**Background**

We sell small drives online, singly and in short runs, to people who build electric locks, window openers and small robots. They want a 12 V brushless planetary gear motor with its driver inside, so that they can bolt it on and wire it straight to a controller. Returns of such units come from jammed loads, torn leads and noise.

**Goals**

- Deliver 4.9 N m at 24 rpm from 12 V DC, in both directions, drawing no more than 31 W.
- Run no faster than 40 rpm unloaded.
- Survive a jam: a stall at 15 N m must break nothing.
- Play at the shaft: 1.5 degrees at most.
- Noise: 50 dB(A) at most, 1 m away.
- The host sets speed, direction and braking, and reads speed pulses. Under braking, the rated load may creep at 3 rpm at most; it need not be held still.
- Unit cost: 28 dollars at most, at 50,000 a year.

**Constraints**

- Body diameter 42 mm, the frame size that buyers' tubes and brackets are made for. Length behind the mounting face: 130 mm at most. Mass: 750 g at most.
- The host's plate has a 25 H7 centring bore and four M4 screws on a 35 mm circle.
- The host's hub has an 8 mm bore with a flat, 7 mm across, and is 20 mm long. Its far end lies 27 mm from the mounting face.
- Loads on the shaft: 200 N across it, 10 mm from the mounting face, and 100 N along it, inward.
- Indoor, dry use in air of up to 40 °C, with the rated torque for hours at a time.
- The leads must carry the unit's own weight when someone picks it up by them.

The designer's answer:

**What 4.9 N m asks of a 42 mm body**

The worst torque is the 15 N m stall. The worst side load is 200 N, 10 mm ahead of the mounting face. Both must pass through a 42 mm cylinder, and the heat must leave through the same skin.

**Decisions**

1. **Three planetary stages.** Each has an 11-tooth sun, three 17-tooth planets and a 46-tooth ring: 1 + 46/11 = 5.18 a stage, 139.1 in all. Two such stages give only 26.9:1. At 90% a stage, the motor would then need 4.9 / (26.9 × 0.81) = 0.225 N m; with three it needs 4.9 / (139.1 × 0.73) = 0.048 N m. Reaching 139:1 in two stages would leave a 4-tooth sun in this ring. Four evenly spaced planets won't assemble, since (46 + 11) / 4 isn't whole.

2. **One ring and one tooth form, for cost.** All stages share module 0.6 and a single 36.5 mm ring gear. A coarser last stage would be stronger, but needs its own ring, planets and tools. With like stages, one sintered planet is used six times and one sintered carrier with its sun twice.

3. **Acetal only where the load is small.** The first planets turn fastest and make the most noise. At stall each tooth there carries about 14 N, so acetal serves. In the last stage it is 15 / (6 × 0.0087) = 287 N, or about 287 / (6.3 × 0.6 × 0.3) = 250 MPa by Lewis's formula. That needs hardened steel.

4. **Overhung planet pins.** At stall a last-stage pin carries 15 / (3 × 0.0087) = 575 N, 3.65 mm from its carrier. The hole's chamfer adds 0.3 mm to that lever, so a 4 mm pin bends at 575 × 3.95 / 6.28 = 362 MPa, which hardened steel stands. A second cheek would share the load more evenly, but adds length and a part to each stage. The output carrier is 5.2 mm of 42CrMo4; the other two are 3.2 mm and float, centred by their teeth.

5. **Two 608 bearings in the front flange.** Their middles are 8 mm apart, and the side load acts 11.5 mm ahead of the front one. That one carries 200 × 19.5 / 8 = 488 N and the rear one 288 N, against a static rating of about 1.4 kN. Plain bushes would take less room but add play and friction. A 1 mm land in the flange separates the bearings. The shaft slides through both, held by a collar behind and a shim and E-clip in front.

6. **Separate centring and torque.** A 30 mm spigot centres the ring on the flange. Two 3 mm dowels in radial slots take the stall torque, 15 / (2 × 0.018) = 417 N each. Four M3 × 45 screws clamp flange, ring and motor adapter.

7. **A six-tooth, four-pole motor.** For about 36 rpm unloaded the rotor turns at 5,000 rpm, so the winding needs 12 / 524 = 0.023 V s/rad. Each tooth has 48 turns of 0.475 mm wire, in delta, 0.5 ohm between pins. The stack is 28 mm long with a 19 mm bore; an 18 mm bonded neodymium ring leaves a 0.5 mm air gap. The rated load takes 0.048 / 0.023 + 0.3 = 2.4 A, at which 12 V still gives (12 − 1.2) / 0.023 = 470 rad/s, or 32 rpm at the shaft.

8. **Driver behind the windings.** A 38 mm board stands on posts of the rear insulator. The magnet overhangs the stack by 5 mm toward it, so Hall sensors on the board read the rotor directly. A separate sensor board would cost another part and more joints. Six beads of thermal silicone lead the board's heat into the can.

9. **An electric brake.** A spring brake would hold still, but needs length, current and money, and the brief allows creep. With the winding shorted, the rated load drives the motor with 4.9 × 0.73 / 139.1 = 0.026 N m, or 1.1 A. That takes 0.56 V, which is 24 rad/s, or 1.7 rpm at the output.

10. **A drawn can, closed for good.** The can and rear cap are 1.2 mm DC01. Staking the rim over the cap needs no screws and leaves nothing to work loose. The price is that the motor can't be repaired inside. A wave spring preloads the two 695 rotor bearings with 14 N.

11. **Leads that pull on the cap.** Six leads, two for supply and four for signals, end in a connector on the board. A pull presses the connector against the grommet's foot, and the grommet's lip against the inside of the cap.

**How each family is made at 50,000 a year**

- Flange and adapter: turned from aluminium 6061-T6, with the seats that must be true to each other cut in one chucking.
- Ring, steel planets, sun carriers and rotor core: sintered, with bores or seats finished afterwards. The gears are hardened.
- First planets: moulded, with the gate sunk in a well.
- Pinion: hobbed from 16MnCr5, case-hardened, and its bore ground.
- Both shafts: turned from stainless 420, hardened and ground. The output carrier is turned from tempered bar, which the shaft's hard knurl can still cut.
- Can and cap: drawn, then bored at their bearing seats. A shallow band for the warning label is turned round the can.
- Laminations: stamped and interlocked in the die, 55 with pegs and one end sheet without, which parts one stack from the next.
- Insulators: moulded in PA6-GF30, the rear one round its three winding pins.
- Bushes: turned brass. Thrust washer: stamped spring steel. Grommet: moulded NBR. Driver board: four-layer FR4, its parts reflowed.
- Bought: bearings, pins, dowels, screws, clip, shim, wave spring, magnet, wire, connector, thermal silicone and warning label.

**Putting it together, and opening it again**

1. Push the insulators into the stack and wind the coils.
2. Press front bush and core onto the rotor shaft, glue on the magnet, and press on the rear bush.
3. Fit the front bearing, stator and rotor into the can, then the board with its harness. Solder the winding pins and dispense the silicone.
4. Press on the rear bearing, then the pinion while the shaft's tail is still bare to take the force.
5. Slide the cap's notch over the leads, lower the cap with its spring, and stake it. Stick the warning label into the can's band, and screw on the adapter.
6. Press the planet pins into the carriers, and dowels and bearings into the flange. Slide in the output shaft with its carrier, and fit shim and clip.
7. With the shaft down, add the ring and stack the greased stages. Each sun is turned until it drops in.
8. Add the thrust washer and motor, and tighten the four long screws.

For service, those four screws open the gearhead. The motor is replaced whole.

**Check against the brief**

- 4.9 N m at 24 rpm: 32 rpm is available by calculation; to be tested.
- 31 W: about 12 × 2.5 = 30 W at full speed with the weakest magnets, but 32 W at 100 °C, when they lose some 8%: missed there. The software must cap the speed; at 24 rpm it is about 12 + 12 = 24 W. To be tested.
- 40 rpm unloaded: 37 rpm by calculation with the weakest magnets, before losses, but 37 / 0.92 = 40 rpm at 100 °C. The same cap must keep it below that; to be tested, also hot.
- 15 N m stall: the pins stand it, at 2 × 362 = 724 MPa with uneven load, as steel of 60 HRC yields above 1,500. The last planets' roots then see an estimated 500 MPa, for which the sintered grade has to be chosen. To be tested, also with the acetal planets hot.
- Play: to be tested; the nominal sum is inside the target. The last stage gives (0.07 + 0.05) / 8.7 = 0.8 degrees, and the others bring it to about 1.0 with the ring clamped. If a jam makes the ring slip on its dowels, it shifts by (3.2 − 3.0) / 18, or 0.6 degrees, but doesn't rattle there, as the four long screws still clamp it. At 1.5 kN a screw and a friction of 0.1 they hold 4 × 1,500 × 0.1 × 0.018 = 10.8 N m, over twice the rated torque. Whether they stay that tight after jams in both directions is to be tested.
- Noise: to be tested.
- Braking creep: 1.7 rpm by calculation, and 1.7 × 1.3 / 0.92² = 2.6 rpm at 100 °C, with the copper's resistance up by 30%; to be tested hot.
- Speed, direction, braking and pulses: each has its lead; to be tested once the software is written.
- Diameter: 42 mm as drawn, but the outsides have only the general ±0.3 mm, and the can its paint on top; they need a tolerance that ends at 42. Length: met, 52.5 + 64.5 = 117 mm of 130. Mass: an estimated 680 g of 750; to be weighed.
- Host plate and hub: drawn to fit, with a 24.98 mm boss, four M4 threads, and an 8 mm shaft with a 20 mm flat that ends 27 mm out. Two points are open. A sharp-edged bore won't seat over the R0.5 at the boss: buyers must still be asked for a 1 mm chamfer, or the boss undercut. The flat has only the general ±0.2 mm, and needs a tolerance that ends at 7.
- Shaft loads: met; 488 N on the worse bearing against 1.4 kN, 200 × 11.5 / 50 = 46 MPa in a hardened shaft that yields above 1,000, and the inward 100 N goes through clip and front bearing into the land.
- 40 °C air: in free air the board is estimated at 110 °C at most, against the 115 °C at which current is cut back; to be tested. In a buyer's tube it runs hotter; the torque allowed there has to be worked out. The can, 7 K cooler than the board, may pass 100 °C, so it carries a hot-surface warning, and the host must keep hands off it, which buyers have yet to agree to. The yellow label, 25 × 12 mm and 0.1 mm thick, lies in a band 0.2 mm deep, since on the bare can it would stand out past the 42 mm and be scraped off in a buyer's tube.
- Indoor, dry use: met; the can is painted, the ring blackened and the shaft stainless.
- Picked up by the leads: 0.68 × 9.81 = 6.7 N; to be tested.
- Cost: not costed; quotes must be set against the 28 dollars before release. The like stages, sintered gears, interlocked stack and staked cap serve it.

**Weak spots accepted**

- Brake, speed cap, stall cut-out and heat limits rest on controller software still to be written. If it hangs, a jammed motor could overheat or a load run down, so the board needs a circuit that brakes the motor at a limited current without the software, on a hang or on overheating; its trip temperature is to be worked out.
- The M2.5 motor screws hold in 1.2 mm of sheet, 2.7 turns.
- All three carriers' pin holes must be gauged; an ordinary reamer's scatter would leave some pins loose.
- The insulator moulds shut off at only 0.6 degrees along the slot mouths, and want hardened inserts there.

**Open points**

- A safe stop when the software hangs or the board overheats: missed. The model that follows still has no circuit that brakes without the software. Besides its trip temperature, it has to be worked out how the circuit limits the current, and after what silence it takes the controller for hung.
- This holds up release, because someone could be hurt.

design.py (build123d, millimetres) builds the pieces and their assembly, and ends with product, the parts list, where each made piece names the folder of its shop programs. Its other words: bodies: what moves as one, the first standing still; joins: how the copies of a body hold; joints: a tree, each at 0 in the pose drawn; flexible: thin and springy; couples: gears, screws, belts and cables; cables: drawn only; order: each copy with the way it comes from, and how far; show: about six seconds of the product at work; stands: false if it is held, hung or bolted down; mounted: what a wall, door or bench holds; planet: wheels on a carrier; in_place: wound, tied or threaded where it sits; yearly: how many are made in a year; spec: the ratings, loads, sizes and flows of such a product; drives: what moves each axis; tools: tool points with their payload; tolerances: datums, sizes and fits that matter, by piece. Part 1 of 2:

FILE: design.py
"""42 mm brushless planetary gear motor with its driver inside: 12 V, 139:1 in three stages, 4.9 N m at 24 rpm.

Every piece has its axis along z, with +z toward the output. A station (Z_...) is measured from the motor can's front face.
"""
import math

from build123d import *


BODY_D = 42
EDGE = 0.3  # edge break and lead-in
PILOT_PLAY = 0.04  # comes off a spigot
PRESS = 0.01  # interference of a small press fit
ROOM = 0.3  # behind a spigot, so that the faces round it seat

# Gearing: three like stages in one ring, (1 + 46 / 11) ** 3 = 139.1
MODULE, PRESSURE_ANGLE = 0.6, 20
SUN_TEETH, PLANET_TEETH, RING_TEETH = 11, 17, 46
SUN_SHIFT, PLANET_SHIFT = 0.4, 0.16  # they bring both meshes to one centre distance
TOOTH_PLAY = 0.035  # off each tooth: 0.07 a mesh, about 1 degree at the output
TIP_ROOM = 0.25 * MODULE
PLANETS = 3
PIN_CIRCLE_R = MODULE * (RING_TEETH - PLANET_TEETH) / 2
SUN_ROOT_R = MODULE * (SUN_TEETH / 2 - 1.25 + SUN_SHIFT)
PLANET_ROOT_R = MODULE * (PLANET_TEETH / 2 - 1.25 + PLANET_SHIFT)
RING_ROOT_R = MODULE * (RING_TEETH / 2 + 1.25 + PLANET_SHIFT)
SUN_TIP_R = PIN_CIRCLE_R - PLANET_ROOT_R - TIP_ROOM
PLANET_TIP_R = PIN_CIRCLE_R - SUN_ROOT_R - TIP_ROOM
RING_TIP_R = 13.5  # shortened, to stay off the planets' roots
STAGE_RATIO = 1 + RING_TEETH / SUN_TEETH
FIRST_PLANET_W, PLANET_W = 5, 7
FIRST_PLANET_BORE, PLANET_BORE = 4.1, 4.05
TIP_LEAD, TIP_LEAD_ANGLE = 0.6, 30  # every tooth is chamfered at the end that slides into mesh
TIP_LEAD_L = TIP_LEAD * math.tan(math.radians(TIP_LEAD_ANGLE))
PIN_D, FIRST_PIN_L, SECOND_PIN_L, THIRD_PIN_L = 4, 7.8, 9.8, 11.8  # DIN 5402-3 rollers: 0 / -0.002 across, and never longer than this (h13)
PIN_HOLE, PIN_SUNK = PIN_D - PRESS, 0.1  # 0.006 to 0.013 tight; a pin is pressed to stand 0.3 short of its planet's far face
OUTPUT_PIN_HOLE = PIN_D - 0.012  # 0.006 to 0.016 tight: the mouth stays shut at the rated torque, and the plate elastic
GATE_WELL_R, GATE_WELL_D, GATE_WELL_DEPTH = 3.4, 1.8, 0.6
CARRIER_D, CARRIER_T, OUTPUT_CARRIER_T = 26, 3.2, 5.2
PLANET_PLAY = 0.1  # a sun is so much longer than its planets
SUN_L = PLANET_W + PLANET_PLAY
PINION_W, PINION_BORE, PINION_ROOM = 5.3, 3, 0.5  # the room is left to the first carrier when that has floated right back
THRUST_D, THRUST_BORE, THRUST_T = 29.6, 10, 0.3

# Gearhead housing
FLANGE_L, RING_L, ADAPTER_L = 10.5, 36.5, 5.5
BOSS_D, BOSS_H, BOSS_BLEND = 24.98, 2, 0.5  # 25 h8 (ISO 286): centres the unit in a 25 H7 bore of its host
BOLT_CIRCLE_R, BOLTS = 17.5, 4
MOUNT_THREAD, MOUNT_MOUTH, MOUNT_ANGLE = 4, 4.6, 45  # 4 x M4 on a 35 circle
TIE_THREAD, TIE_L, TIE_HOLE, TIE_SINK_D, TIE_SINK = 3, 45, 3.4, 5.7, 6.5
SPIGOT_D, FLANGE_SPIGOT, ADAPTER_SPIGOT = 30, 2.5, 1.5
FRONT_RECESS, REAR_RECESS = FLANGE_SPIGOT + ROOM, ADAPTER_SPIGOT + THRUST_T + ROOM
KEY_D, KEY_L, KEY_R, KEY_DEPTH, KEY_ANGLES = 3, 8, 18, 4.5, (22.5, 202.5)  # two dowels take the ring's stall torque into the flange
KEY_OVER, KEY_SEAT = 0.005, KEY_D - PRESS  # the middle of m6; 0.007 to 0.023 tight in the flange
KEY_SLOT_W, KEY_SLOT_L = 3.2, 3.8  # radial slots in the ring, so that the spigot alone centres it
LAND_D = 19.5  # between the two output bearings
MOTOR_CIRCLE_R, MOTOR_THREAD, MOTOR_SCREW_L = 11.5, 2.5, 6
MOTOR_HOLE, MOTOR_SINK_D, MOTOR_SINK = 2.9, 5, 3.5

# Bearings: bore, outside, width, inner ring's outside, outer ring's inside
OUTPUT_BEARING = SHAFT_D, OUTPUT_BEARING_D, OUTPUT_BEARING_W, OUTPUT_INNER_D, OUTPUT_OUTER_BORE = 8, 22, 7, 12.1, 19.2  # 608-2RS
ROTOR_BEARING = ROTOR_SHAFT_D, ROTOR_BEARING_D, ROTOR_BEARING_W, ROTOR_INNER_D, ROTOR_OUTER_BORE = 5, 13, 4, 7.6, 11.2  # 695-ZZ
SEAL_SUNK, SEAL_T, SEAL_LIP, RACE_PLAY, CAGE_PLAY = 0.2, 0.5, 0.1, 0.02, 0.1
BORE_UNDER = 0.004  # ISO 492: the middle of a bore's band
SEAT_FIT = 0.01
OUTPUT_SEAT_D = OUTPUT_BEARING_D - SEAT_FIT
CAN_SEAT_D, CAP_SEAT_D = ROTOR_BEARING_D - SEAT_FIT, ROTOR_BEARING_D + SEAT_FIT  # the rear bearing slides under its wave washer

# Output shaft
SHAFT_OUT, FLAT_L, FLAT_ACROSS, SHAFT_CHAMFER = 27, 20, 7, 0.5
JOURNAL_D = SHAFT_D - 0.015  # it slides through both inner rings, so that no pressing force passes the balls and the shim sets the end play
COLLAR_D, COLLAR_L, KNURL_D = 12, 0.6, 9
KNURL_BLANK, KNURL_TIP, KNURL_PITCH = KNURL_D + 0.02, 9.3, 0.8  # a straight knurl, rolled up to its tips +-0.05, cuts into the carrier: 190 MPa on the flanks at stall at most
RELIEF_D, RELIEF_L, RELIEF_R, RELIEF_RAMP = 7.6, 2, 0.5, 0.8  # where the grinding wheel runs out
SHIM_D, SHIM_T = 14, 0.5  # DIN 988, picked in steps of 0.1 for an end play of 0.05 to 0.15
CLIP_GROOVE_D, CLIP_D, CLIP_T, CLIP_PLAY = 7, 14, 0.9, 0.05  # DIN 6799
FLAT_ANGLE, CLIP_ANGLE = 270, 25

# Motor can and rear cap
CAN_L, SHEET, CAN_CORNER = 60, 1.2, 2.4
CAN_BORE = BODY_D - 2 * SHEET
SEAT_CORNER, CAN_BOSS_HOLE = 0.3, 9
DRAWN_SEAT_D = 12.8  # both bearing cups are drawn small and cut to size, in place of a sizing die
DRAWN_BOSS_D = DRAWN_SEAT_D + 2 * SHEET
MOTOR_BOSS_D, MOTOR_BOSS_H = 15, ROTOR_BEARING_W + SHEET
RIM_D, RIM_L = 41.5, 2.5
CAP_D, CAP_SEAT, CAP_BREAK = 40.2, 2.4, 0.12  # the cap's broken edge clears the R0.1 that the tool leaves in its seat
NOTCHES, NOTCH_W, NOTCH_DEPTH = 4, 3, 1.1
LUG_REACH, LUG_T = 1, 0.65
LANCE_ANGLES, LANCE_R, LANCE_DEPTH = (20, 70, 200, 250), 2.2, 0.9
LABEL_ACROSS, LABEL_W, LABEL_T, LABEL_SEAT_D = 23.5, 12, 0.1, BODY_D - 0.4  # the hot-surface warning, 25 long before it is bent, lies sunk in a band round the can
WAVE_D, WAVE_BORE, WAVE_T, WAVES, WAVE_TURNS = 12.6, 10, 0.2, 3, 4  # a crest-to-crest spring of 9.8 N/mm preloads the rotor's bearings
WAVE_H, WAVE_FREE = 1.8, 3.2  # 14 N as fitted; its gap strays by +0.54 / -0.3 at most, which gives 8 to 17 N and 950 MPa at most

# Stator: six teeth, 48 turns of 0.475 wire on each, in delta, 0.5 ohm between pins. Over its enamel the wire fills 45% of the lined slot
TEETH, LAMINATIONS, LAMINATION_T = 6, 56, 0.5
STACK_L = LAMINATIONS * LAMINATION_T  # the die stacks to this height within 0.25
LOCK_R, LOCK_D, LOCK_H = 17.4, 1.2, 0.3  # half-sheared pegs, by which the die presses each sheet into the one before
LOCK_GRIP = LOCK_D - 0.06  # across the end sheet's tight hole, and its radial slot opposite
LOCK_ROOM, LOCK_CLEAR_ANGLES = 1.6, (60, 120, 240, 300)  # along that slot, and across the clear holes for the other pegs
BOND = 0.06  # play of a bonded seat
STATOR_BORE, SHOE_R, YOKE_R, TOOTH_W, MOUTH_W, SLOT_CORNER, BACK_NOTCH_D = 19, 10.5, 17.8, 3.2, 2.4, 0.6, 1.6  # 1.5 T in a tooth, 1.4 T in the yoke
LINER_L, LINER_PLAY, LINER_WALL, DRAFT = STACK_L / 2 - ROOM, 0.05, 0.95, 0.6
LINER_BUILD = LINER_PLAY + LINER_WALL + LINER_L * math.tan(math.radians(DRAFT))
END_PLATE_D, END_PLATE_BORE, END_PLATE_T = 37.4, 19.4, 1
FENCE_R, FENCE_T, FENCE_H, HORN_R, HORN_W = 17, 1, 3.5, 9.9, 6
POST_R, POST_D, BOARD_POST_H, PIN_POST_H = 17.3, 2.7, 7.5, 5
PEG_D, PEG_H = 1.6, 2.2
PIN_ANGLES, POST_ANGLES, PEG_ANGLES = (90, 210, 330), (30, 150, 270), (30, 150)
WINDING_PIN_D, WINDING_PIN_L, WINDING_PIN_SUNK, WINDING_PIN_NECK = 1, 8, 3, 0.7
TURNS, WIRE_D, END_TURN_H = 48, 0.475, 3.4
COIL_BUILDS = ((11.4, 2.9), (14.2, 4.5), (15, 4.2), (15.8, 2.4), (16.3, 0.5))  # along the tooth, and the coil's thickness there: 59% packed, beside a lane of 1.6 for the winding needle
COIL_FROM, COIL_TO = COIL_BUILDS[0][0], COIL_BUILDS[-1][0]
MOTOR_TURN = 45  # of stator, board and cap in the can: the leads leave between two stakes

# Rotor: four poles, 0.5 air gap
MAGNET_D, MAGNET_BORE, MAGNET_L, MAGNET_LEAD = 18, 14, 34, 1
CORE_D = MAGNET_BORE - 0.04  # ground true to its bore: 0.03 to 0.07 of play for the adhesive in the magnet's H8 bore
CORE_GROOVES, CORE_GROOVE_D = 4, 1.6
CORE_L, CORE_BORE, CORE_GRIP, CORE_RELIEF_D = MAGNET_L - ROOM, 6.5, 12, 6.7  # it passes clear over the journal, and the short grip keeps the press to 3 kN
CORE_SEAT_D, CORE_SEAT_LEAD = CORE_BORE + PRESS, 0.2  # the seat is as long as the magnet, and its two shoulders stop the bushes
BUSH_D, BUSH_FLANGE_D, BUSH_FLANGE_T = 7, 15.5, 1.5
BUSH_BORE, NOSE_D = ROTOR_SHAFT_D - PRESS, PINION_BORE + PRESS
MAGNET_SKEW = 27  # degrees over its length: less cogging, and at the sensors the poles stand 15 degrees off their mean, as a delta winding needs

# Driver board, leads and grommet
BOARD_D, BOARD_BORE, BOARD_T, BOARD_NOTCH_W, BOARD_PIN_HOLE = 38, 9, 1.6, 1.9, 1.2
HALL_R, HALL_ANGLES = MAGNET_D / 2, (0, 60, 120)  # 120 electrical degrees apart, in line with three teeth; 1.4 clear of the magnet, in about 60 mT
BEADS, BEAD_ARC, BEAD_R, BEAD_H = 6, 46, 17.4, 2.5  # beads of thermal silicone lead the board's heat from its rim into the can, at about 4 K/W
LEAD_ROW_Y, LEAD_PITCH, LEAD_HOLE = -13, 2.5, 1
LEADS = (("white", 1.3), ("blue", 1.3), ("red", 1.6), ("black", 1.6), ("green", 1.3), ("yellow", 1.3))  # 20 AWG supply, 26 AWG signals
LEAD_X = [(len(LEADS) - 1 - 2 * k) * LEAD_PITCH / 2 for k in range(len(LEADS))]
HOUSING_L, HOUSING_W, HOUSING_H, TAIL_D, TAIL_L = 15.5, 3.2, 5.5, 0.8, 2.8
GROMMET_L, GROMMET_W, GROMMET_LIP, GROMMET_LIP_T, GROMMET_NOSE, GROMMET_TAPER = 16.5, 4, 1, 1.2, 1, 25
GROMMET_SQUEEZE, LEAD_GRIP = 0.15, 0.2  # a side in the cap's notch; off each lead's diameter

# Stations along the axis
Z_RING = ADAPTER_L
Z_FLANGE = Z_RING + RING_L
Z_FACE = Z_FLANGE + FLANGE_L
Z_THRUST = ADAPTER_L + ADAPTER_SPIGOT
Z_COLLAR = Z_FLANGE - FLANGE_SPIGOT
Z_CARRIER_3 = Z_COLLAR - COLLAR_L - OUTPUT_CARRIER_T
END_FLOAT = Z_CARRIER_3 - (Z_THRUST + THRUST_T) - FIRST_PLANET_W - 2 * (CARRIER_T + SUN_L)  # 0.8, of which tolerances and the shaft's end play take 0.7 at most
FLOAT = END_FLOAT / 4  # it is drawn shared among the four thrust faces
Z_PLANET_1 = Z_THRUST + THRUST_T + FLOAT
Z_CARRIER_1 = Z_PLANET_1 + FIRST_PLANET_W + FLOAT
Z_CARRIER_2 = Z_CARRIER_1 + CARRIER_T + SUN_L + FLOAT
Z_PLANET_2, Z_PLANET_3 = (z + CARRIER_T + (PLANET_PLAY + FLOAT) / 2 for z in (Z_CARRIER_1, Z_CARRIER_2))
Z_PINION = Z_THRUST + THRUST_T + FIRST_PLANET_W - PINION_ROOM - PINION_W
Z_SHIM = Z_FACE + BOSS_H
Z_CLIP = Z_SHIM + SHIM_T + CLIP_PLAY
Z_STACK = -10.5
Z_STACK_END = Z_STACK - STACK_L
Z_MAGNET = Z_STACK + MAGNET_LEAD - MAGNET_L
Z_BOARD = Z_STACK_END - BOARD_POST_H
Z_LABEL = Z_BOARD - LABEL_W / 2
Z_CAP = CAP_SEAT - CAN_L
FRONT_BUSH_L, REAR_BUSH_L = -Z_STACK - MAGNET_LEAD, 14
Z_REAR_BEARING = Z_MAGNET - REAR_BUSH_L - ROTOR_BEARING_W
Z_WAVE = Z_REAR_BEARING - WAVE_H
CAP_DEPTH = Z_CAP - Z_WAVE
Z_HOUSING = Z_BOARD - BOARD_T - HOUSING_H  # where the leads leave their connector
GROMMET_H = Z_HOUSING - Z_CAP + SHEET
ROTOR_SHAFT_L = Z_PINION - Z_REAR_BEARING  # up to the pinion's shoulder
CORE_SEAT_AT = Z_MAGNET - Z_REAR_BEARING
SHAFT_L = Z_FACE + SHAFT_OUT - Z_COLLAR  # from the collar
GROOVE_AT = Z_CLIP - Z_COLLAR

BASE = (Align.CENTER, Align.CENTER, Align.MIN)


def polar(radius, angle):
    return radius * math.cos(math.radians(angle)), radius * math.sin(math.radians(angle))


def barrel(d, z0, z1, mode=Mode.ADD):
    """A round feature from z0 to z1, at each location in force."""
    with Locations((0, 0, min(z0, z1))):
        Cylinder(d / 2, abs(z1 - z0), align=BASE, mode=mode)


def rims(builder, d, *heights):
    """The round edges of diameter d at these heights."""
    return [e for e in builder.edges().filter_by(GeomType.CIRCLE) if abs(2 * e.radius - d) < 1e-3 and any(abs(e.arc_center.Z - z) < 1e-3 for z in heights)]


def tip_lead(tip_r, z, into, way=-1):
    """The section, as (r, z), of the chamfer on the teeth's end at z. into: the way along z into the gear; way: 1 for the teeth of a ring."""
    corners = (tip_r + way * TIP_LEAD, z), (tip_r - way * TIP_LEAD, z), (tip_r - way * TIP_LEAD, z + 2 * into * TIP_LEAD_L)
    return Plane.XZ * Face(Wire.make_polygon(corners))


def gear_outline(teeth, shift, root_r, tip_r, play, round_tips=False):
    """Involute teeth, one of them on +x. Each root is one full round, tangent to both flanks at the base circle; in the hollow of a ring gear the tips are rounded."""
    involute = lambda angle: math.tan(angle) - angle
    alpha = math.radians(PRESSURE_ANGLE)
    base_r = MODULE * teeth / 2 * math.cos(alpha)
    half = lambda r: math.degrees((math.pi / 2 + 2 * shift * math.tan(alpha) - play / MODULE) / teeth + involute(alpha) - involute(math.acos(min(base_r / r, 1))))
    foot_r, top_r = (root_r, tip_r - TIP_ROOM) if round_tips else (base_r, tip_r)
    radii = [foot_r + (top_r - foot_r) * (k / 5) ** 1.5 for k in range(6)]
    pitch, edges = 360 / teeth, []
    for middle in (k * pitch for k in range(teeth)):
        rising, falling = ([polar(r, middle + side * half(r)) for r in radii] for side in (-1, 1))
        foot = polar(foot_r, middle + half(foot_r))
        edges += [Edge.make_spline([Vector(p) for p in flank]) for flank in (rising, falling)]
        edges.append(Edge.make_three_point_arc(rising[-1], polar(tip_r, middle), falling[-1]))
        edges.append(Edge.make_three_point_arc(foot, polar(root_r, middle + pitch / 2), polar(foot_r, middle + pitch - half(foot_r))))
    return Face(Wire(edges))


def sun_outline():
    return gear_outline(SUN_TEETH, SUN_SHIFT, SUN_ROOT_R, SUN_TIP_R, TOOTH_PLAY)


def planet_outline():
    return gear_outline(PLANET_TEETH, PLANET_SHIFT, PLANET_ROOT_R, PLANET_TIP_R, TOOTH_PLAY)


def ring_outline():
    return gear_outline(RING_TEETH, PLANET_SHIFT, RING_TIP_R, RING_ROOT_R, -TOOTH_PLAY, round_tips=True)


# ---------------------------------------------------------------- gearhead

def make_front_flange():
    """Stands on the face that meets the ring gear."""
    top = FLANGE_L + BOSS_H
    with BuildPart() as flange:
        barrel(BODY_D, 0, FLANGE_L)
        barrel(BOSS_D, FLANGE_L, top)
        barrel(SPIGOT_D - PILOT_PLAY, -FLANGE_SPIGOT, 0)
        barrel(LAND_D, -FLANGE_SPIGOT, top, Mode.SUBTRACT)
        barrel(OUTPUT_SEAT_D, top - OUTPUT_BEARING_W, top, Mode.SUBTRACT)
        barrel(OUTPUT_SEAT_D, -FLANGE_SPIGOT, OUTPUT_BEARING_W - FLANGE_SPIGOT, Mode.SUBTRACT)
        chamfer(rims(flange, BODY_D, 0, FLANGE_L) + rims(flange, BOSS_D, top) + rims(flange, SPIGOT_D - PILOT_PLAY, -FLANGE_SPIGOT) + rims(flange, OUTPUT_SEAT_D, top, -FLANGE_SPIGOT), EDGE)
        fillet(rims(flange, BOSS_D, FLANGE_L), BOSS_BLEND)
        with Locations((0, 0, FLANGE_L)):
            with PolarLocations(BOLT_CIRCLE_R, BOLTS):
                CounterBoreHole(TIE_HOLE / 2, TIE_SINK_D / 2, TIE_SINK)
            with PolarLocations(BOLT_CIRCLE_R, BOLTS, MOUNT_ANGLE):
                CounterSinkHole(MOUNT_THREAD / 2, MOUNT_MOUTH / 2, counter_sink_angle=90)
        with Locations([polar(KEY_R, a) for a in KEY_ANGLES]):
            barrel(KEY_SEAT, 0, KEY_DEPTH, Mode.SUBTRACT)
        chamfer(rims(flange, KEY_SEAT, 0), EDGE)
    return flange.part


def make_ring_gear():
    with BuildPart() as ring:
        barrel(BODY_D, 0, RING_L)
        extrude(ring_outline(), RING_L, dir=(0, 0, 1), mode=Mode.SUBTRACT)
        barrel(SPIGOT_D, 0, REAR_RECESS, Mode.SUBTRACT)
        barrel(SPIGOT_D, RING_L - FRONT_RECESS, RING_L, Mode.SUBTRACT)
        chamfer(rims(ring, BODY_D, 0, RING_L) + rims(ring, SPIGOT_D, 0, RING_L), EDGE)
        revolve([tip_lead(RING_TIP_R, REAR_RECESS, 1, 1), tip_lead(RING_TIP_R, RING_L - FRONT_RECESS, -1, 1)], Axis.Z, mode=Mode.SUBTRACT)
        with PolarLocations(BOLT_CIRCLE_R, BOLTS):
            barrel(TIE_HOLE, 0, RING_L, Mode.SUBTRACT)
        with BuildSketch(Plane.XY.offset(RING_L)), PolarLocations(KEY_R, len(KEY_ANGLES), KEY_ANGLES[0]):
            SlotOverall(KEY_SLOT_L, KEY_SLOT_W)
        extrude(amount=-KEY_DEPTH, mode=Mode.SUBTRACT)
        chamfer(ring.edges(Select.LAST).group_by(Axis.Z)[-1], EDGE)
    return ring.part


def make_motor_adapter():
    """Stands on the face that meets the motor; the can's boss centres it."""
    top = ADAPTER_L + ADAPTER_SPIGOT
    with BuildPart() as adapter:
        barrel(BODY_D, 0, ADAPTER_L)
        barrel(SPIGOT_D - PILOT_PLAY, ADAPTER_L, top)
        barrel(MOTOR_BOSS_D + PILOT_PLAY, 0, top, Mode.SUBTRACT)
        chamfer(rims(adapter, BODY_D, 0, ADAPTER_L) + rims(adapter, SPIGOT_D - PILOT_PLAY, top) + rims(adapter, MOTOR_BOSS_D + PILOT_PLAY, 0, top), EDGE)
        with PolarLocations(BOLT_CIRCLE_R, BOLTS):
            barrel(TIE_THREAD, 0, ADAPTER_L, Mode.SUBTRACT)
        with Locations((0, 0, top)), PolarLocations(MOTOR_CIRCLE_R, BOLTS, MOUNT_ANGLE):
            CounterBoreHole(MOTOR_HOLE / 2, MOTOR_SINK_D / 2, MOTOR_SINK)
    return adapter.part


def make_output_shaft():
    """The collar's front face is z = 0 and the flat faces +x. The seat behind the collar is knurled."""
    tail = -COLLAR_L - OUTPUT_CARRIER_T
    with BuildPart() as shaft:
        barrel(RELIEF_D, 0, RELIEF_L - RELIEF_RAMP)
        barrel(COLLAR_D, -COLLAR_L, 0)
        fillet(rims(shaft, RELIEF_D, 0), RELIEF_R)
        with Locations((0, 0, RELIEF_L - RELIEF_RAMP)):
            Cone(RELIEF_D / 2, JOURNAL_D / 2, RELIEF_RAMP, align=BASE)
        barrel(JOURNAL_D, RELIEF_L, SHAFT_L)
        barrel(KNURL_BLANK, tail, -COLLAR_L)
        chamfer(rims(shaft, JOURNAL_D, SHAFT_L), SHAFT_CHAMFER)
        chamfer(rims(shaft, KNURL_BLANK, tail), EDGE)
        with BuildSketch(Plane.XY.offset(GROOVE_AT)):
            Circle(SHAFT_D)
            Circle(CLIP_GROOVE_D / 2, mode=Mode.SUBTRACT)
        extrude(amount=CLIP_T + CLIP_PLAY, mode=Mode.SUBTRACT)
        with Locations((FLAT_ACROSS - SHAFT_D / 2, 0, SHAFT_L - FLAT_L)):
            Box(SHAFT_D, SHAFT_D, FLAT_L, align=(Align.MIN, Align.CENTER, Align.MIN), mode=Mode.SUBTRACT)
    return shaft.part


def carrier_plate(thickness, pin_hole):
    with BuildPart() as plate:
        barrel(CARRIER_D, 0, thickness)
        with PolarLocations(PIN_CIRCLE_R, PLANETS):
            barrel(pin_hole, 0, thickness, Mode.SUBTRACT)
        chamfer(rims(plate, pin_hole, 0), EDGE)
    return plate.part


def make_output_carrier():
    with BuildPart() as carrier:
        add(carrier_plate(OUTPUT_CARRIER_T, OUTPUT_PIN_HOLE))
        barrel(KNURL_D, 0, OUTPUT_CARRIER_T, Mode.SUBTRACT)
        chamfer(rims(carrier, KNURL_D, OUTPUT_CARRIER_T), EDGE)
    return carrier.part


def make_sun_carrier():
    """Carries one stage's planets behind it and the next stage's sun in front."""
    with BuildPart() as carrier:
        add(carrier_plate(CARRIER_T, PIN_HOLE))
        extrude(sun_outline().moved(Pos(0, 0, CARRIER_T)), SUN_L, dir=(0, 0, 1))
        revolve(tip_lead(SUN_TIP_R, CARRIER_T + SUN_L, -1), Axis.Z, mode=Mode.SUBTRACT)
    return carrier.part


def spur_gear(outline, tip_r, width, bore):
    with BuildPart() as gear:
        extrude(outline, width, dir=(0, 0, 1))
        barrel(bore, 0, width, Mode.SUBTRACT)
        chamfer(rims(gear, bore, 0, width), EDGE)
        revolve([tip_lead(tip_r, 0, 1), tip_lead(tip_r, width, -1)], Axis.Z, mode=Mode.SUBTRACT)
    return gear.part


def make_planet():
    return spur_gear(planet_outline(), PLANET_TIP_R, PLANET_W, PLANET_BORE)


def make_first_planet():
    """A well in its face keeps the gate's stub below the carrier."""
    with BuildPart() as planet:
        add(spur_gear(planet_outline(), PLANET_TIP_R, FIRST_PLANET_W, FIRST_PLANET_BORE))
        with BuildSketch(Plane.XY.offset(FIRST_PLANET_W)), Locations((GATE_WELL_R, 0)):
            Circle(GATE_WELL_D / 2)
        extrude(amount=-GATE_WELL_DEPTH, taper=10, mode=Mode.SUBTRACT)
    return planet.part


def make_pinion():
    return spur_gear(sun_outline(), SUN_TIP_R, PINION_W, PINION_BORE)


def flat_ring(outside, bore, thickness):
    with BuildPart() as ring:
        with BuildSketch():
            Circle(outside / 2)
            Circle(bore / 2, mode=Mode.SUBTRACT)
        extrude(amount=thickness)
    return ring.part


def make_thrust_washer():
    return flat_ring(THRUST_D, THRUST_BORE, THRUST_T)


# ---------------------------------------------------------------- motor

def round_corners(sketch, radius, *corners):
    """Fillets the section's corners that lie at these (r, z)."""
    fillet([v for v in sketch.vertices() if any(math.dist((v.X, v.Y), c) < 1e-3 for c in corners)], radius)


def can_section(length=CAN_L, hole=CAN_BOSS_HOLE):
    """Half the cup as drawn, as (r, z): the face on z = 0, the bearing boss ahead of it. Its bore is sized in the last draw."""
    r, bore, boss, seat = BODY_D / 2, CAN_BORE / 2, DRAWN_BOSS_D / 2, DRAWN_SEAT_D / 2
    with BuildSketch() as section:
        with BuildLine():
            Polyline((hole / 2, MOTOR_BOSS_H), (boss, MOTOR_BOSS_H), (boss, 0), (r, 0), (r, -length), (bore, -length), (bore, -SHEET), (seat, -SHEET), (seat, ROTOR_BEARING_W), (hole / 2, ROTOR_BEARING_W), close=True)
        make_face()
        round_corners(section, CAN_CORNER, (r, 0))
        round_corners(section, CAN_CORNER - SHEET, (bore, -SHEET))
        round_corners(section, SEAT_CORNER + SHEET, (boss, MOTOR_BOSS_H), (seat, -SHEET))
        round_corners(section, SEAT_CORNER, (boss, 0), (seat, ROTOR_BEARING_W))
    return Plane.XZ * section.sketch


def make_can_blank():
    """The can before it is closed: drawn, its boss and both seats cut to size, and its face tapped (2.7 turns: 1400 N a screw)."""
    with BuildPart() as can:
        revolve(can_section(), Axis.Z)
        barrel(CAN_SEAT_D, -SHEET, ROTOR_BEARING_W, Mode.SUBTRACT)
        with BuildSketch():
            Circle(DRAWN_BOSS_D)
            Circle(MOTOR_BOSS_D / 2, mode=Mode.SUBTRACT)
        extrude(amount=MOTOR_BOSS_H, mode=Mode.SUBTRACT)
        barrel(CAP_D, -CAN_L, Z_CAP, Mode.SUBTRACT)
        with BuildSketch(Plane.XZ):
            step = (BODY_D - RIM_D) / 2
            Polygon((RIM_D / 2, -CAN_L), (BODY_D / 2, -CAN_L), (BODY_D / 2, RIM_L + step - CAN_L), (RIM_D / 2, RIM_L - CAN_L), align=None)
        revolve(axis=Axis.Z, mode=Mode.SUBTRACT)
        add(Pos(0, 0, Z_LABEL - EDGE) * flat_ring(BODY_D + EDGE, LABEL_SEAT_D, LABEL_W + 2 * EDGE), mode=Mode.SUBTRACT)  # the warning label's band
        with PolarLocations(MOTOR_CIRCLE_R, BOLTS, MOUNT_ANGLE):
            barrel(MOTOR_THREAD, -SHEET, 0, Mode.SUBTRACT)
    return can.part


def make_motor_can():
    """As closed, with the rim staked over the cap."""
    with BuildPart() as can:
        add(make_can_blank())
        with BuildPart(mode=Mode.PRIVATE) as bumps:
            with Locations([(*polar(CAN_BORE / 2 + LANCE_R - LANCE_DEPTH, a), Z_STACK) for a in LANCE_ANGLES]):
                Sphere(LANCE_R, arc_size1=0, align=BASE)
            Cylinder(CAN_BORE / 2 + SHEET / 2, CAN_L, mode=Mode.INTERSECT)
        add(bumps.part)
        with Locations([(*polar(BODY_D / 2 + LANCE_R - LANCE_DEPTH, a), Z_STACK) for a in LANCE_ANGLES]):
            Sphere(LANCE_R, arc_size1=0, align=BASE, mode=Mode.SUBTRACT)
        with Locations((0, 0, -CAN_L)), PolarLocations(CAP_D / 2, NOTCHES):
            Box(2 * SHEET, NOTCH_W, NOTCH_DEPTH, align=BASE, mode=Mode.SUBTRACT)
        with Locations((0, 0, Z_CAP - SHEET)), PolarLocations(CAP_D / 2 - LUG_REACH, NOTCHES):
            Box(LUG_REACH + EDGE, NOTCH_W, LUG_T, align=(Align.MIN, Align.CENTER, Align.MAX))
    return can.part


def cap_section(outside=CAP_D - PILOT_PLAY):
    """Half the cap as drawn, as (r, z): its inner face on z = 0, the bearing cup behind it."""
    boss, seat, bottom = DRAWN_BOSS_D / 2, DRAWN_SEAT_D / 2, -CAP_DEPTH - SHEET
    with BuildSketch() as section:
        with BuildLine():
            Polyline((0, -CAP_DEPTH), (seat, -CAP_DEPTH), (seat, 0), (outside / 2, 0), (outside / 2, -SHEET), (boss, -SHEET), (boss, bottom), (0, bottom), close=True)
        make_face()
        round_corners(section, SEAT_CORNER + SHEET, (seat, 0), (boss, bottom))
        round_corners(section, SEAT_CORNER, (seat, -CAP_DEPTH), (boss, -SHEET))
    return Plane.XZ * section.sketch


def lead_notch(more=0):
    """The notch for the grommet, open to the cap's edge and larger all round by more."""
    with BuildSketch() as sketch:
        with Locations((0, LEAD_ROW_Y + GROMMET_W / 2 + more)):
            RectangleRounded(GROMMET_L + 2 * more, BODY_D / 2, GROMMET_W / 2 + more, align=(Align.CENTER, Align.MAX))
    return sketch.sketch


def make_rear_cap():
    """Its notch is slid sideways over the leads, and then comes down on the grommet's nose."""
    with BuildPart() as cap:
        revolve(cap_section(), Axis.Z)
        barrel(CAP_SEAT_D, -CAP_DEPTH, 0, Mode.SUBTRACT)
        chamfer(rims(cap, CAP_D - PILOT_PLAY, 0), CAP_BREAK)
        extrude(lead_notch(), SHEET, dir=(0, 0, -1), mode=Mode.SUBTRACT)
    return cap.part


def lead_ways():
    """The grommet's six holes: each is a funnel through the foot, and grips its lead in the waist and nose."""
    with BuildPart() as ways:
        for x, (_, d) in zip(LEAD_X, LEADS):
            with Locations((x, LEAD_ROW_Y, SHEET)):
                Cone((d - LEAD_GRIP) / 2, (d + LEAD_GRIP) / 2, GROMMET_H - SHEET, align=BASE)
                barrel(d - LEAD_GRIP, -SHEET - GROMMET_NOSE, 0)
    return ways.part


def make_grommet():
    """It comes on the harness, with its foot on the connector. Its waist fills the cap's notch from z = 0, and its lip takes a pull on the leads."""
    with BuildPart() as grommet:
        with BuildSketch() as waist:
            add(lead_notch(GROMMET_SQUEEZE))
            Circle(CAP_D / 2, mode=Mode.INTERSECT)
        extrude(amount=SHEET)
        extrude(waist.sketch, GROMMET_NOSE, dir=(0, 0, -1), taper=GROMMET_TAPER)
        with BuildSketch(Plane.XY.offset(SHEET)):
            add(lead_notch(GROMMET_LIP))
            Circle(CAN_BORE / 2, mode=Mode.INTERSECT)
        extrude(amount=GROMMET_LIP_T)
        with BuildSketch(Plane.XY.offset(SHEET)), Locations((0, LEAD_ROW_Y)):
            SlotOverall(GROMMET_L, GROMMET_W)
        extrude(amount=GROMMET_H - SHEET, taper=DRAFT)
        add(lead_ways(), mode=Mode.SUBTRACT)
    return grommet.part


def slots(inset=0, corner=SLOT_CORNER):
    """The six winding slots without their mouths, smaller all round by inset. A tooth lies on +x."""
    with BuildSketch() as sketch:
        Circle(YOKE_R - inset)
        Circle(SHOE_R + inset, mode=Mode.SUBTRACT)
        with PolarLocations(YOKE_R, TEETH):
            Rectangle(YOKE_R, TOOTH_W + 2 * inset, mode=Mode.SUBTRACT)
        if corner:
            fillet(sketch.vertices(), corner)
    return sketch.sketch


def mouths():
    with BuildSketch() as sketch:
        with PolarLocations(SHOE_R, TEETH, 180 / TEETH):
            Rectangle(2 * MOUTH_W, MOUTH_W)
    return sketch.sketch


def plain_lamination():
    with BuildPart() as lamination:
        with BuildSketch():
            Circle((CAN_BORE - BOND) / 2)
            Circle(STATOR_BORE / 2, mode=Mode.SUBTRACT)
            add([slots(), mouths()], mode=Mode.SUBTRACT)
            with PolarLocations(CAN_BORE / 2, TEETH):
                Circle(BACK_NOTCH_D / 2, mode=Mode.SUBTRACT)  # the winder's grip, and room for the adhesive
        extrude(amount=LAMINATION_T)
    return lamination.part


def make_end_lamination():
    """The first sheet of each stack has no pegs, which parts it from the stack before. A hole and a slot grip two pegs of the next sheet; the other four stand clear."""
    with BuildPart() as lamination:
        add(plain_lamination())
        with BuildSketch():
            with Locations((-LOCK_R, 0)):
                Circle(LOCK_GRIP / 2)
            with Locations((LOCK_R, 0)):
                SlotOverall(LOCK_ROOM, LOCK_GRIP)
            with Locations([polar(LOCK_R, a) for a in LOCK_CLEAR_ANGLES]):
                Circle(LOCK_ROOM / 2)
        extrude(amount=LAMINATION_T, mode=Mode.SUBTRACT)
    return lamination.part


def make_stator_lamination():
    with BuildPart() as lamination:
        add(plain_lamination())
        with PolarLocations(LOCK_R, TEETH):
            barrel(LOCK_D, 0, LOCK_H, Mode.SUBTRACT)
            barrel(LOCK_D + PRESS, LOCK_H, LAMINATION_T + LOCK_H)
    return lamination.part


def winding_rooms():
    """The hollows of the six liners, from the end plate's top down. A rib at the back of each carries a post."""
    with BuildPart() as rooms:
        with BuildSketch(Plane.XY.offset(END_PLATE_T)):
            add(slots(LINER_PLAY + LINER_WALL, 0))
            with PolarLocations(POST_R, TEETH, 180 / TEETH):
                Circle(POST_D / 2, mode=Mode.SUBTRACT)
        extrude(amount=END_PLATE_T + LINER_L, dir=(0, 0, -1), taper=DRAFT)
    return rooms.part


def make_front_insulator():
    """Lies on the stack at z = 0: liners down the slots, an end plate, and a fence and horns that keep the coils."""
    with BuildPart() as insulator:
        with BuildSketch():
            Circle(END_PLATE_D / 2)
            Circle(END_PLATE_BORE / 2, mode=Mode.SUBTRACT)
            add(mouths(), mode=Mode.SUBTRACT)
        extrude(amount=END_PLATE_T)
        with BuildSketch(Plane.XY.offset(END_PLATE_T)):
            Circle(FENCE_R + FENCE_T)
            Circle(FENCE_R, mode=Mode.SUBTRACT)
            with PolarLocations(HORN_R + FENCE_T / 2, TEETH):
                Rectangle(FENCE_T, HORN_W)
        extrude(amount=FENCE_H, taper=DRAFT)
        with BuildSketch():
            add(slots(LINER_PLAY))
            add(mouths(), mode=Mode.SUBTRACT)
        extrude(amount=LINER_L, dir=(0, 0, -1), taper=DRAFT)
        add(winding_rooms(), mode=Mode.SUBTRACT)
    return insulator.part


def winding_pin_places():
    return [Pos(*polar(POST_R, a), PIN_POST_H - WINDING_PIN_SUNK) for a in PIN_ANGLES]


def make_rear_insulator():
    """The same with three posts moulded round the winding pins and three for the board; two pegs let the board on one way only."""
    with BuildPart() as insulator:
        add(make_front_insulator())
        for angles, height in ((PIN_ANGLES, PIN_POST_H), (POST_ANGLES, BOARD_POST_H)):
            with BuildSketch(Plane.XY.offset(END_PLATE_T)), Locations([polar(POST_R, a) for a in angles]):
                Circle(POST_D / 2)
            extrude(amount=height - END_PLATE_T, taper=DRAFT)
        with Locations([polar(POST_R, a) for a in PEG_ANGLES]):
            barrel(PEG_D, BOARD_POST_H, BOARD_POST_H + PEG_H)
        chamfer(rims(insulator, PEG_D, BOARD_POST_H + PEG_H), EDGE)
        add([place * make_winding_pin() for place in winding_pin_places()], mode=Mode.SUBTRACT)
    return insulator.part


def make_coil():
    """The turns on the tooth at +x as one bundle, about the middle of the stack"""
    wide, long = TOOTH_W + 2 * LINER_BUILD, STACK_L + 2 * END_PLATE_T
    with BuildPart() as coil:
        for x, build in COIL_BUILDS:
            with BuildSketch(Plane.YZ.offset(x)):
                RectangleRounded(wide + 2 * build, long + 2 * END_TURN_H, build + EDGE)
        loft(ruled=True)
        Box(BODY_D, wide, long, mode=Mode.SUBTRACT)
    return coil.part


def make_rotor_shaft():
    with BuildPart() as shaft:
        barrel(ROTOR_SHAFT_D, 0, ROTOR_SHAFT_L)
        barrel(CORE_SEAT_D, CORE_SEAT_AT, CORE_SEAT_AT + MAGNET_L)
        barrel(NOSE_D, ROTOR_SHAFT_L, ROTOR_SHAFT_L + PINION_W)
        chamfer(rims(shaft, ROTOR_SHAFT_D, 0, ROTOR_SHAFT_L) + rims(shaft, NOSE_D, ROTOR_SHAFT_L + PINION_W), EDGE)
        chamfer(rims(shaft, CORE_SEAT_D, CORE_SEAT_AT), CORE_SEAT_LEAD)
    return shaft.part


def make_rotor_core(outside=CORE_D):
    """Stands on its rear end, where it grips the shaft and the magnet slides on."""
    with BuildPart() as core:
        barrel(outside, 0, CORE_L)
        barrel(CORE_BORE, 0, CORE_L, Mode.SUBTRACT)
        barrel(CORE_RELIEF_D, CORE_GRIP, CORE_L, Mode.SUBTRACT)
        chamfer(rims(core, outside, 0) + rims(core, CORE_BORE, 0) + rims(core, CORE_RELIEF_D, CORE_L), EDGE)
        with PolarLocations(MAGNET_BORE / 2, CORE_GROOVES, 45):
            barrel(CORE_GROOVE_D, 0, CORE_L, Mode.SUBTRACT)  # they key the adhesive
    return core.part


def spacer_bush(length):
    """Lies between a shoulder of the shaft and a bearing's inner ring."""
    with BuildPart() as bush:
        barrel(BUSH_D, 0, length)
        barrel(BUSH_BORE, 0, length, Mode.SUBTRACT)
        chamfer(rims(bush, BUSH_BORE, 0, length), EDGE)
    return bush.part


def make_front_bush():
    """Its flange stops core and magnet, and is drilled into when the rotor is balanced."""
    with BuildPart() as bush:
        add(spacer_bush(FRONT_BUSH_L))
        add(flat_ring(BUSH_FLANGE_D, BUSH_D, BUSH_FLANGE_T))
    return bush.part


def make_rear_bush():
    return spacer_bush(REAR_BUSH_L)


def make_driver_board():
    """The bare board. Its underside, with the Hall sensors, faces the magnet."""
    with BuildPart() as board:
        with BuildSketch():
            Circle(BOARD_D / 2)
            Circle(BOARD_BORE / 2, mode=Mode.SUBTRACT)
            for angle in PEG_ANGLES:
                with Locations(polar(BOARD_D / 2, angle)):
                    SlotCenterToCenter(BOARD_D - 2 * POST_R, BOARD_NOTCH_W, rotation=angle, mode=Mode.SUBTRACT)
            with Locations([polar(POST_R, a) for a in PIN_ANGLES]):
                Circle(BOARD_PIN_HOLE / 2, mode=Mode.SUBTRACT)
            with Locations([(x, LEAD_ROW_Y) for x in LEAD_X]):
                Circle(LEAD_HOLE / 2, mode=Mode.SUBTRACT)
        extrude(amount=BOARD_T)
    return board.part


# ---------------------------------------------------------------- bought parts

def ball_circle(bore, outside):
    return (bore + outside) / 4


def ball_r(bore, outside):
    return (outside - bore) / 7


def bearing_inner(bore, outside, width, inner_d, outer_bore):
    with BuildPart() as ring:
        add(flat_ring(inner_d, bore - BORE_UNDER, width))
        chamfer(rims(ring, bore - BORE_UNDER, 0, width), EDGE)
        with Locations((0, 0, width / 2)):
            Torus(ball_circle(bore, outside), ball_r(bore, outside) + RACE_PLAY, mode=Mode.SUBTRACT)
    return ring.part


def bearing_outer(bore, outside, width, inner_d, outer_bore, sunk=SEAL_SUNK):
    """With the room of its balls and cage filled in; the balls' path reaches into the inner ring's groove"""
    with BuildPart() as ring:
        add(flat_ring(outside, inner_d + CAGE_PLAY, width))
        barrel(outer_bore, 0, sunk, Mode.SUBTRACT)
        barrel(outer_bore, width - sunk, width, Mode.SUBTRACT)
        chamfer(rims(ring, outside, 0, width), EDGE)
        with Locations((0, 0, width / 2)):
            Torus(ball_circle(bore, outside), ball_r(bore, outside))
    return ring.part


def make_output_bearing_inner():
    return bearing_inner(*OUTPUT_BEARING)


def make_output_bearing_outer():
    return bearing_outer(*OUTPUT_BEARING, SEAL_SUNK + SEAL_T)


def make_output_bearing_seal():
    return flat_ring(OUTPUT_OUTER_BORE, OUTPUT_INNER_D - 2 * SEAL_LIP, SEAL_T)


def make_rotor_bearing_inner():
    return bearing_inner(*ROTOR_BEARING)


def make_rotor_bearing_outer():
    return bearing_outer(*ROTOR_BEARING)


def make_ring_magnet():
    return flat_ring(MAGNET_D, MAGNET_BORE, MAGNET_L)


def make_shim():
    return flat_ring(SHIM_D, SHAFT_D, SHIM_T)


def make_e_clip():
    """Open toward +x, with three teeth in the groove."""
    groove = CLIP_GROOVE_D / 2
    with BuildPart() as clip:
        with BuildSketch():
            Circle(CLIP_D / 2)
            Circle(groove, mode=Mode.SUBTRACT)
            Polygon((0, -0.83 * groove), (0.7 * groove, -0.83 * groove), (CLIP_D / 2, -1.4 * groove), (CLIP_D / 2, 1.4 * groove), (0.7 * groove, 0.83 * groove), (0, 0.83 * groove), align=None, mode=Mode.SUBTRACT)
            for start in (95, 205):
                SlotArc(Edge.make_circle(1.12 * groove, start_angle=start, end_angle=start + 60), 0.4 * groove, mode=Mode.SUBTRACT)
        extrude(amount=CLIP_T)
    return clip.part


def make_wave_washer():
    """A multi-turn wave spring, pressed from WAVE_FREE to WAVE_H. Its turns are drawn as closed rings that merge at their crests"""
    merge = WAVE_T / 10
    pitch = (WAVE_H - merge) / WAVE_TURNS
    wave = (pitch + merge - WAVE_T) / 2
    rim = lambda d: Edge.make_spline([(*polar(d / 2, a), wave + wave * math.cos(math.radians(WAVES * a))) for a in range(0, 360, 10)], periodic=True)
    with BuildPart() as washer:
        for k in range(WAVE_TURNS):
            turn = Face.make_surface_from_curves(rim(WAVE_BORE + k % 2 * merge), rim(WAVE_D - k % 2 * merge))
            extrude(Pos(0, 0, k * pitch) * Rot(0, 0, k * 180 / WAVES) * turn, amount=WAVE_T, dir=(0, 0, 1))
    return washer.part


def make_thermal_bead():
    """Dispensed into the corner between the can and the board's top, z = 0; it runs into the gap at the rim, and cures soft."""
    with BuildPart() as bead:
        with BuildSketch(Plane.XZ.rotated((0, 0, -BEAD_ARC / 2))):
            Polygon((BOARD_D / 2, -BOARD_T), (CAN_BORE / 2, -BOARD_T), (CAN_BORE / 2, BEAD_H), (BEAD_R, BEAD_H / 4), (BEAD_R, 0), (BOARD_D / 2, 0), align=None)
        revolve(axis=Axis.Z, revolution_arc=BEAD_ARC)
    return bead.part


def make_warning_label():
    """Bent round the can, on its +y side."""
    with BuildPart() as label:
        with BuildSketch():
            Circle(LABEL_SEAT_D / 2 + LABEL_T)
            Circle(LABEL_SEAT_D / 2, mode=Mode.SUBTRACT)
            Rectangle(LABEL_ACROSS, BODY_D, align=(Align.CENTER, Align.MIN), mode=Mode.INTERSECT)
        extrude(amount=LABEL_W)
    return label.part


def dowel(d, length):
    with BuildPart() as pin:
        barrel(d, 0, length)
        chamfer(rims(pin, d, 0, length), EDGE)
    return pin.part


def make_winding_pin():
    """The plastic grips it by its neck."""
    with BuildPart() as terminal:
        barrel(WINDING_PIN_D, 0, WINDING_PIN_SUNK / 3)
        barrel(WINDING_PIN_NECK, 0, WINDING_PIN_SUNK)
        barrel(WINDING_PIN_D, 2 * WINDING_PIN_SUNK / 3, WINDING_PIN_L)
        chamfer(rims(terminal, WINDING_PIN_D, WINDING_PIN_L), EDGE / 2)
    return terminal.part


def cap_screw(d, length, head_d, key):
    """ISO 4762; the face under the head is z = 0."""
    with BuildPart() as screw:
        barrel(d, -length, 0)
        barrel(head_d, 0, d)
        chamfer(rims(screw, d, -length) + rims(screw, head_d, d), d / 10)
        with BuildSketch(Plane.XY.offset(d)):
            RegularPolygon(key / 2, 6, major_radius=False)
        extrude(amount=-0.55 * d, mode=Mode.SUBTRACT)
    return screw.part


def make_tie_screw():
    return cap_screw(TIE_THREAD, TIE_L, 5.5, 2.5)


def make_motor_screw():
    return cap_screw(MOTOR_THREAD, MOTOR_SCREW_L, 4.5, 2)


def make_lead_connector():
    """A board-in housing, crimped to the six leads; its tails are soldered in the board."""
    with BuildPart() as connector:
        Box(HOUSING_L, HOUSING_W, HOUSING_H, align=BASE)
        for x, (_, d) in zip(LEAD_X, LEADS):
            with Locations((x, 0)):
                barrel(TAIL_D, -TAIL_L, 0)
                barrel(d, HOUSING_H - d, HOUSING_H, Mode.SUBTRACT)
    return connector.part


# ---------------------------------------------------------------- assembly

LYING = Location((0, Z_FACE, BODY_D / 2), (90, 0, 0))  # on its side, the front face at y = 0
FORWARD, BACKWARD = [0, -1, 0], [0, 1, 0]
PLANET_ANGLES = [k * 360 / PLANETS for k in range(PLANETS)]

TOOTH_ANGLES = [k * 360 / TEETH for k in range(TEETH)]
BOLT_ANGLES = [k * 360 / BOLTS for k in range(BOLTS)]


def at(z, radius=0, angle=0, turn=0):
    """A place at station z, so far off the axis and turned so far about it."""
    return LYING * Pos(*polar(radius, angle), z) * Rot(0, 0, turn)


def in_motor(z, turn=0):
    """A place at station z, clocked with the stator."""
    return at(z, turn=MOTOR_TURN + turn)


def reversed_at(z):
    return in_motor(z) * Rot(0, 180, 0)


def planet_places(z):
    """Each planet is turned as if it had rolled there inside the ring."""
    return [at(z, PIN_CIRCLE_R, a, a * (1 - RING_TEETH / PLANET_TEETH)) for a in PLANET_ANGLES]


def pin_places(front, length):
    return [at(front - PIN_SUNK - length, PIN_CIRCLE_R, a) for a in PLANET_ANGLES]


def point(z, radius=0, angle=0):
    return [round(v, 3) for v in at(z, radius, angle).position]


if __name__ == "__main__":
    planet, first_planet, sun_carrier = make_planet(), make_first_planet(), make_sun_carrier()
    first_pin, second_pin, third_pin = (dowel(PIN_D, length) for length in (FIRST_PIN_L, SECOND_PIN_L, THIRD_PIN_L))
    output_inner, output_outer, seal = make_output_bearing_inner(), make_output_bearing_outer(), make_output_bearing_seal()
    rotor_inner, rotor_outer = make_rotor_bearing_inner(), make_rotor_bearing_outer()
    lamination, coil, winding_pin, bead = make_stator_lamination(), make_coil(), make_winding_pin(), make_thermal_bead()
    tie_screw, motor_screw, ring_dowel = make_tie_screw(), make_motor_screw(), dowel(KEY_D + KEY_OVER, KEY_L)
    output_bearings, rotor_bearings = (Z_SHIM - OUTPUT_BEARING_W, Z_COLLAR), (0, Z_REAR_BEARING)
    assembly = Compound(children=[
        at(Z_FLANGE) * make_front_flange(),  # Front flange-1
        at(Z_RING) * make_ring_gear(),  # Ring gear-1
        at(0) * make_motor_adapter(),  # Motor adapter-1
        *[at(Z_FACE - TIE_SINK, BOLT_CIRCLE_R, a) * tie_screw for a in BOLT_ANGLES],  # Tie screw, thread lock
        *[at(Z_FLANGE - KEY_L / 2, KEY_R, a) * ring_dowel for a in KEY_ANGLES],  # Ring dowel
        *[at(Z_THRUST - MOTOR_SINK, MOTOR_CIRCLE_R, a + MOUNT_ANGLE) * motor_screw for a in BOLT_ANGLES],  # Motor screw, thread lock
        *[at(z) * output_outer for z in output_bearings],  # Output bearing outer ring
        *[at(z) * output_inner for z in output_bearings],  # Output bearing inner ring
        *[at(z + side) * seal for z in output_bearings for side in (SEAL_SUNK, OUTPUT_BEARING_W - SEAL_SUNK - SEAL_T)],  # Output bearing seal
        at(Z_COLLAR, turn=FLAT_ANGLE) * make_output_shaft(),  # Output shaft-1
        at(Z_SHIM) * make_shim(),  # Shim-1
        at(Z_CLIP, turn=CLIP_ANGLE) * make_e_clip(),  # E-clip-1
        at(Z_CARRIER_3) * make_output_carrier(),  # Output carrier-1
        *[at(z) * sun_carrier for z in (Z_CARRIER_1, Z_CARRIER_2)],  # Sun carrier
        *[place * first_pin for place in pin_places(Z_CARRIER_1 + CARRIER_T, FIRST_PIN_L)],  # First planet pin
        *[place * second_pin for place in pin_places(Z_CARRIER_2 + CARRIER_T, SECOND_PIN_L)],  # Second planet pin
        *[place * third_pin for place in pin_places(Z_CARRIER_3 + OUTPUT_CARRIER_T, THIRD_PIN_L)],  # Third planet pin
        *[place * first_planet for place in planet_places(Z_PLANET_1)],  # First planet gear
        *[place * planet for z in (Z_PLANET_2, Z_PLANET_3) for place in planet_places(z)],  # Planet gear
        at(Z_THRUST) * make_thrust_washer(),  # Thrust washer-1
        at(Z_PINION) * make_pinion(),  # Pinion-1
        at(0) * make_motor_can(),  # Motor can-1
        at(Z_LABEL) * make_warning_label(),  # Warning label-1
        in_motor(Z_STACK - LAMINATION_T) * make_end_lamination(),  # End lamination-1
        *[in_motor(Z_STACK - (k + 1) * LAMINATION_T) * lamination for k in range(1, LAMINATIONS)],  # Stator lamination
        in_motor(Z_STACK) * make_front_insulator(),  # Front insulator-1
        reversed_at(Z_STACK_END) * make_rear_insulator(),  # Rear insulator-1
        *[in_motor(Z_STACK - STACK_L / 2, a) * coil for a in TOOTH_ANGLES],  # Stator coil
        *[reversed_at(Z_STACK_END) * place * winding_pin for place in winding_pin_places()],  # Winding pin
        at(Z_REAR_BEARING) * make_rotor_shaft(),  # Rotor shaft-1
        at(Z_MAGNET + MAGNET_L - CORE_L) * make_rotor_core(),  # Rotor core-1
        at(Z_MAGNET) * make_ring_magnet(),  # Rotor magnet-1
        at(Z_MAGNET + MAGNET_L) * make_front_bush(),  # Front bush-1
        reversed_at(Z_MAGNET) * make_rear_bush(),  # Rear bush-1
        *[at(z) * rotor_outer for z in rotor_bearings],  # Rotor bearing outer ring
        *[at(z) * rotor_inner for z in rotor_bearings],  # Rotor bearing inner ring
        at(Z_WAVE) * make_wave_washer(),  # Wave washer-1
        reversed_at(Z_BOARD) * make_driver_board(),  # Driver board-1
        *[reversed_at(Z_BOARD - BOARD_T) * Rot(0, 0, k * 360 / BEADS) * bead for k in range(BEADS)],  # Thermal pad
        in_motor(Z_BOARD - BOARD_T) * Pos(0, LEAD_ROW_Y) * Rot(180, 0, 0) * make_lead_connector(),  # Lead connector-1
        in_motor(Z_CAP) * make_rear_cap(),  # Rear cap-1
        in_motor(Z_CAP - SHEET) * make_grommet(),  # Grommet-1
    ])


def copies(piece, *numbers):
    return [f"{piece}-{n}" for n in numbers]


def made(folder, material, finish, **more):
    return {"folder": folder, "material": material, "finish": finish, **more}


def put(names, way=None, travel=0):
    return {"put": [names] if isinstance(names, str) else names, **({"from": way, "travel": travel} if way else {})}


def tapped(d, pitch, radius, first, z0, z1):
    return [{"male": False, "d": d, "pitch": pitch, "from": [*polar(radius, first + a), z0], "to": [*polar(radius, first + a), z1]} for a in BOLT_ANGLES]


def hinge(name, on, z, radius=0, angle=0):
    return {"name": name, "type": "hinge", "on": on, "moves": name, "at": point(z, radius, angle), "axis": FORWARD}


def fit(d, z, size, **more):
    """A toleranced diameter about the piece's axis."""
    return {"at": [d / 2, 0, z], "size": size, **more}


def level(radius, z, place, angle=0):
    """A face that lies within plus or minus place of its height over datum A."""
    return {"at": [*polar(radius, angle), z], "place": place}


def held(datums, *features):
    return {"general": "ISO 2768-mK", "datums": datums, "features": list(features)}


def pin_holes(size):
    return [{"at": [*polar(PIN_CIRCLE_R, a), CARRIER_T / 2], "size": size, "position": 0.05} for a in PLANET_ANGLES]


def slot_flanks(angle):
    """The two sides of a dowel's slot in the ring."""
    (x, y), (dx, dy) = polar(KEY_R, angle), polar(KEY_SLOT_W / 2, angle + 90)
    return [{"at": [x + side * dx, y + side * dy, RING_L - KEY_DEPTH / 2], "place": 0.05} for side in (-1, 1)]


def tangent(angle):
    x, z = polar(1, angle + 90)
    return [round(x, 3), 0, round(z, 3)]


def lead(x, colour, d, run):
    """From the connector straight back through the grommet, then along its run to the loose end."""
    straight = [[round(v, 3) for v in (in_motor(z) * Pos(x, LEAD_ROW_Y)).position] for z in (Z_HOUSING + d, Z_CAP, -CAN_L - 3)]
    return {"d": d, "finish": f"{colour} plastic", "through": [*(["frame", place, BACKWARD] for place in straight), *(["frame", *place] for place in run)]}


def crossover(first, radius):
    """Joins a coil to the one opposite, round the front of the stator."""
    top = Z_STACK + END_PLATE_T + END_TURN_H
    return {"d": WIRE_D, "finish": "copper", "through": [["frame", point(top + (0.6 if 0 < a < 180 else 0), radius, first + a), tangent(first + a)] for a in range(0, 181, 30)]}


def coil_end(pin_angle, side):
    """From a coil to the winding pin beside it."""
    start = point(Z_STACK_END - END_PLATE_T - END_TURN_H, COIL_TO - 1, pin_angle + side * 180 / TEETH)
    end = point(Z_STACK_END - PIN_POST_H - 1, POST_R, pin_angle)
    way = [round(b - a, 3) for a, b in zip(start, end)]
    return {"d": WIRE_D, "finish": "copper", "through": [["frame", start, way], ["frame", end, way]]}


LEAD_RUNS = (  # places on each loose lead, and its way there
    (([12, 150, 24], [0.15, 1, 0.5]), ([13, 165, 31], [0, 1, 0.5])),
    (([8, 147, 24], [-0.1, 1, 0.3]), ([2, 165, 31], [-0.3, 1, 0.6])),
    (([3, 150, 6], [0.1, 1, -0.1]),),
    (([-5, 150, 8], [-0.3, 1, -0.1]),),
    (([-5, 140, 19], [-0.5, 1, 0.1]), ([-16, 150, 13], [-1, 0.7, -0.7])),
    (([-9, 135, 16], [-0.3, 1, 0]), ([-12, 144, 11], [-0.4, 1, -0.8])),
)
STACK = ["End lamination-1", *copies("Stator lamination", *range(1, LAMINATIONS))]
COILS = copies("Stator coil", *range(1, TEETH + 1))
WINDING_PINS = copies("Winding pin", 1, 2, 3)
THERMAL_PADS = copies("Thermal pad", *range(1, BEADS + 1))
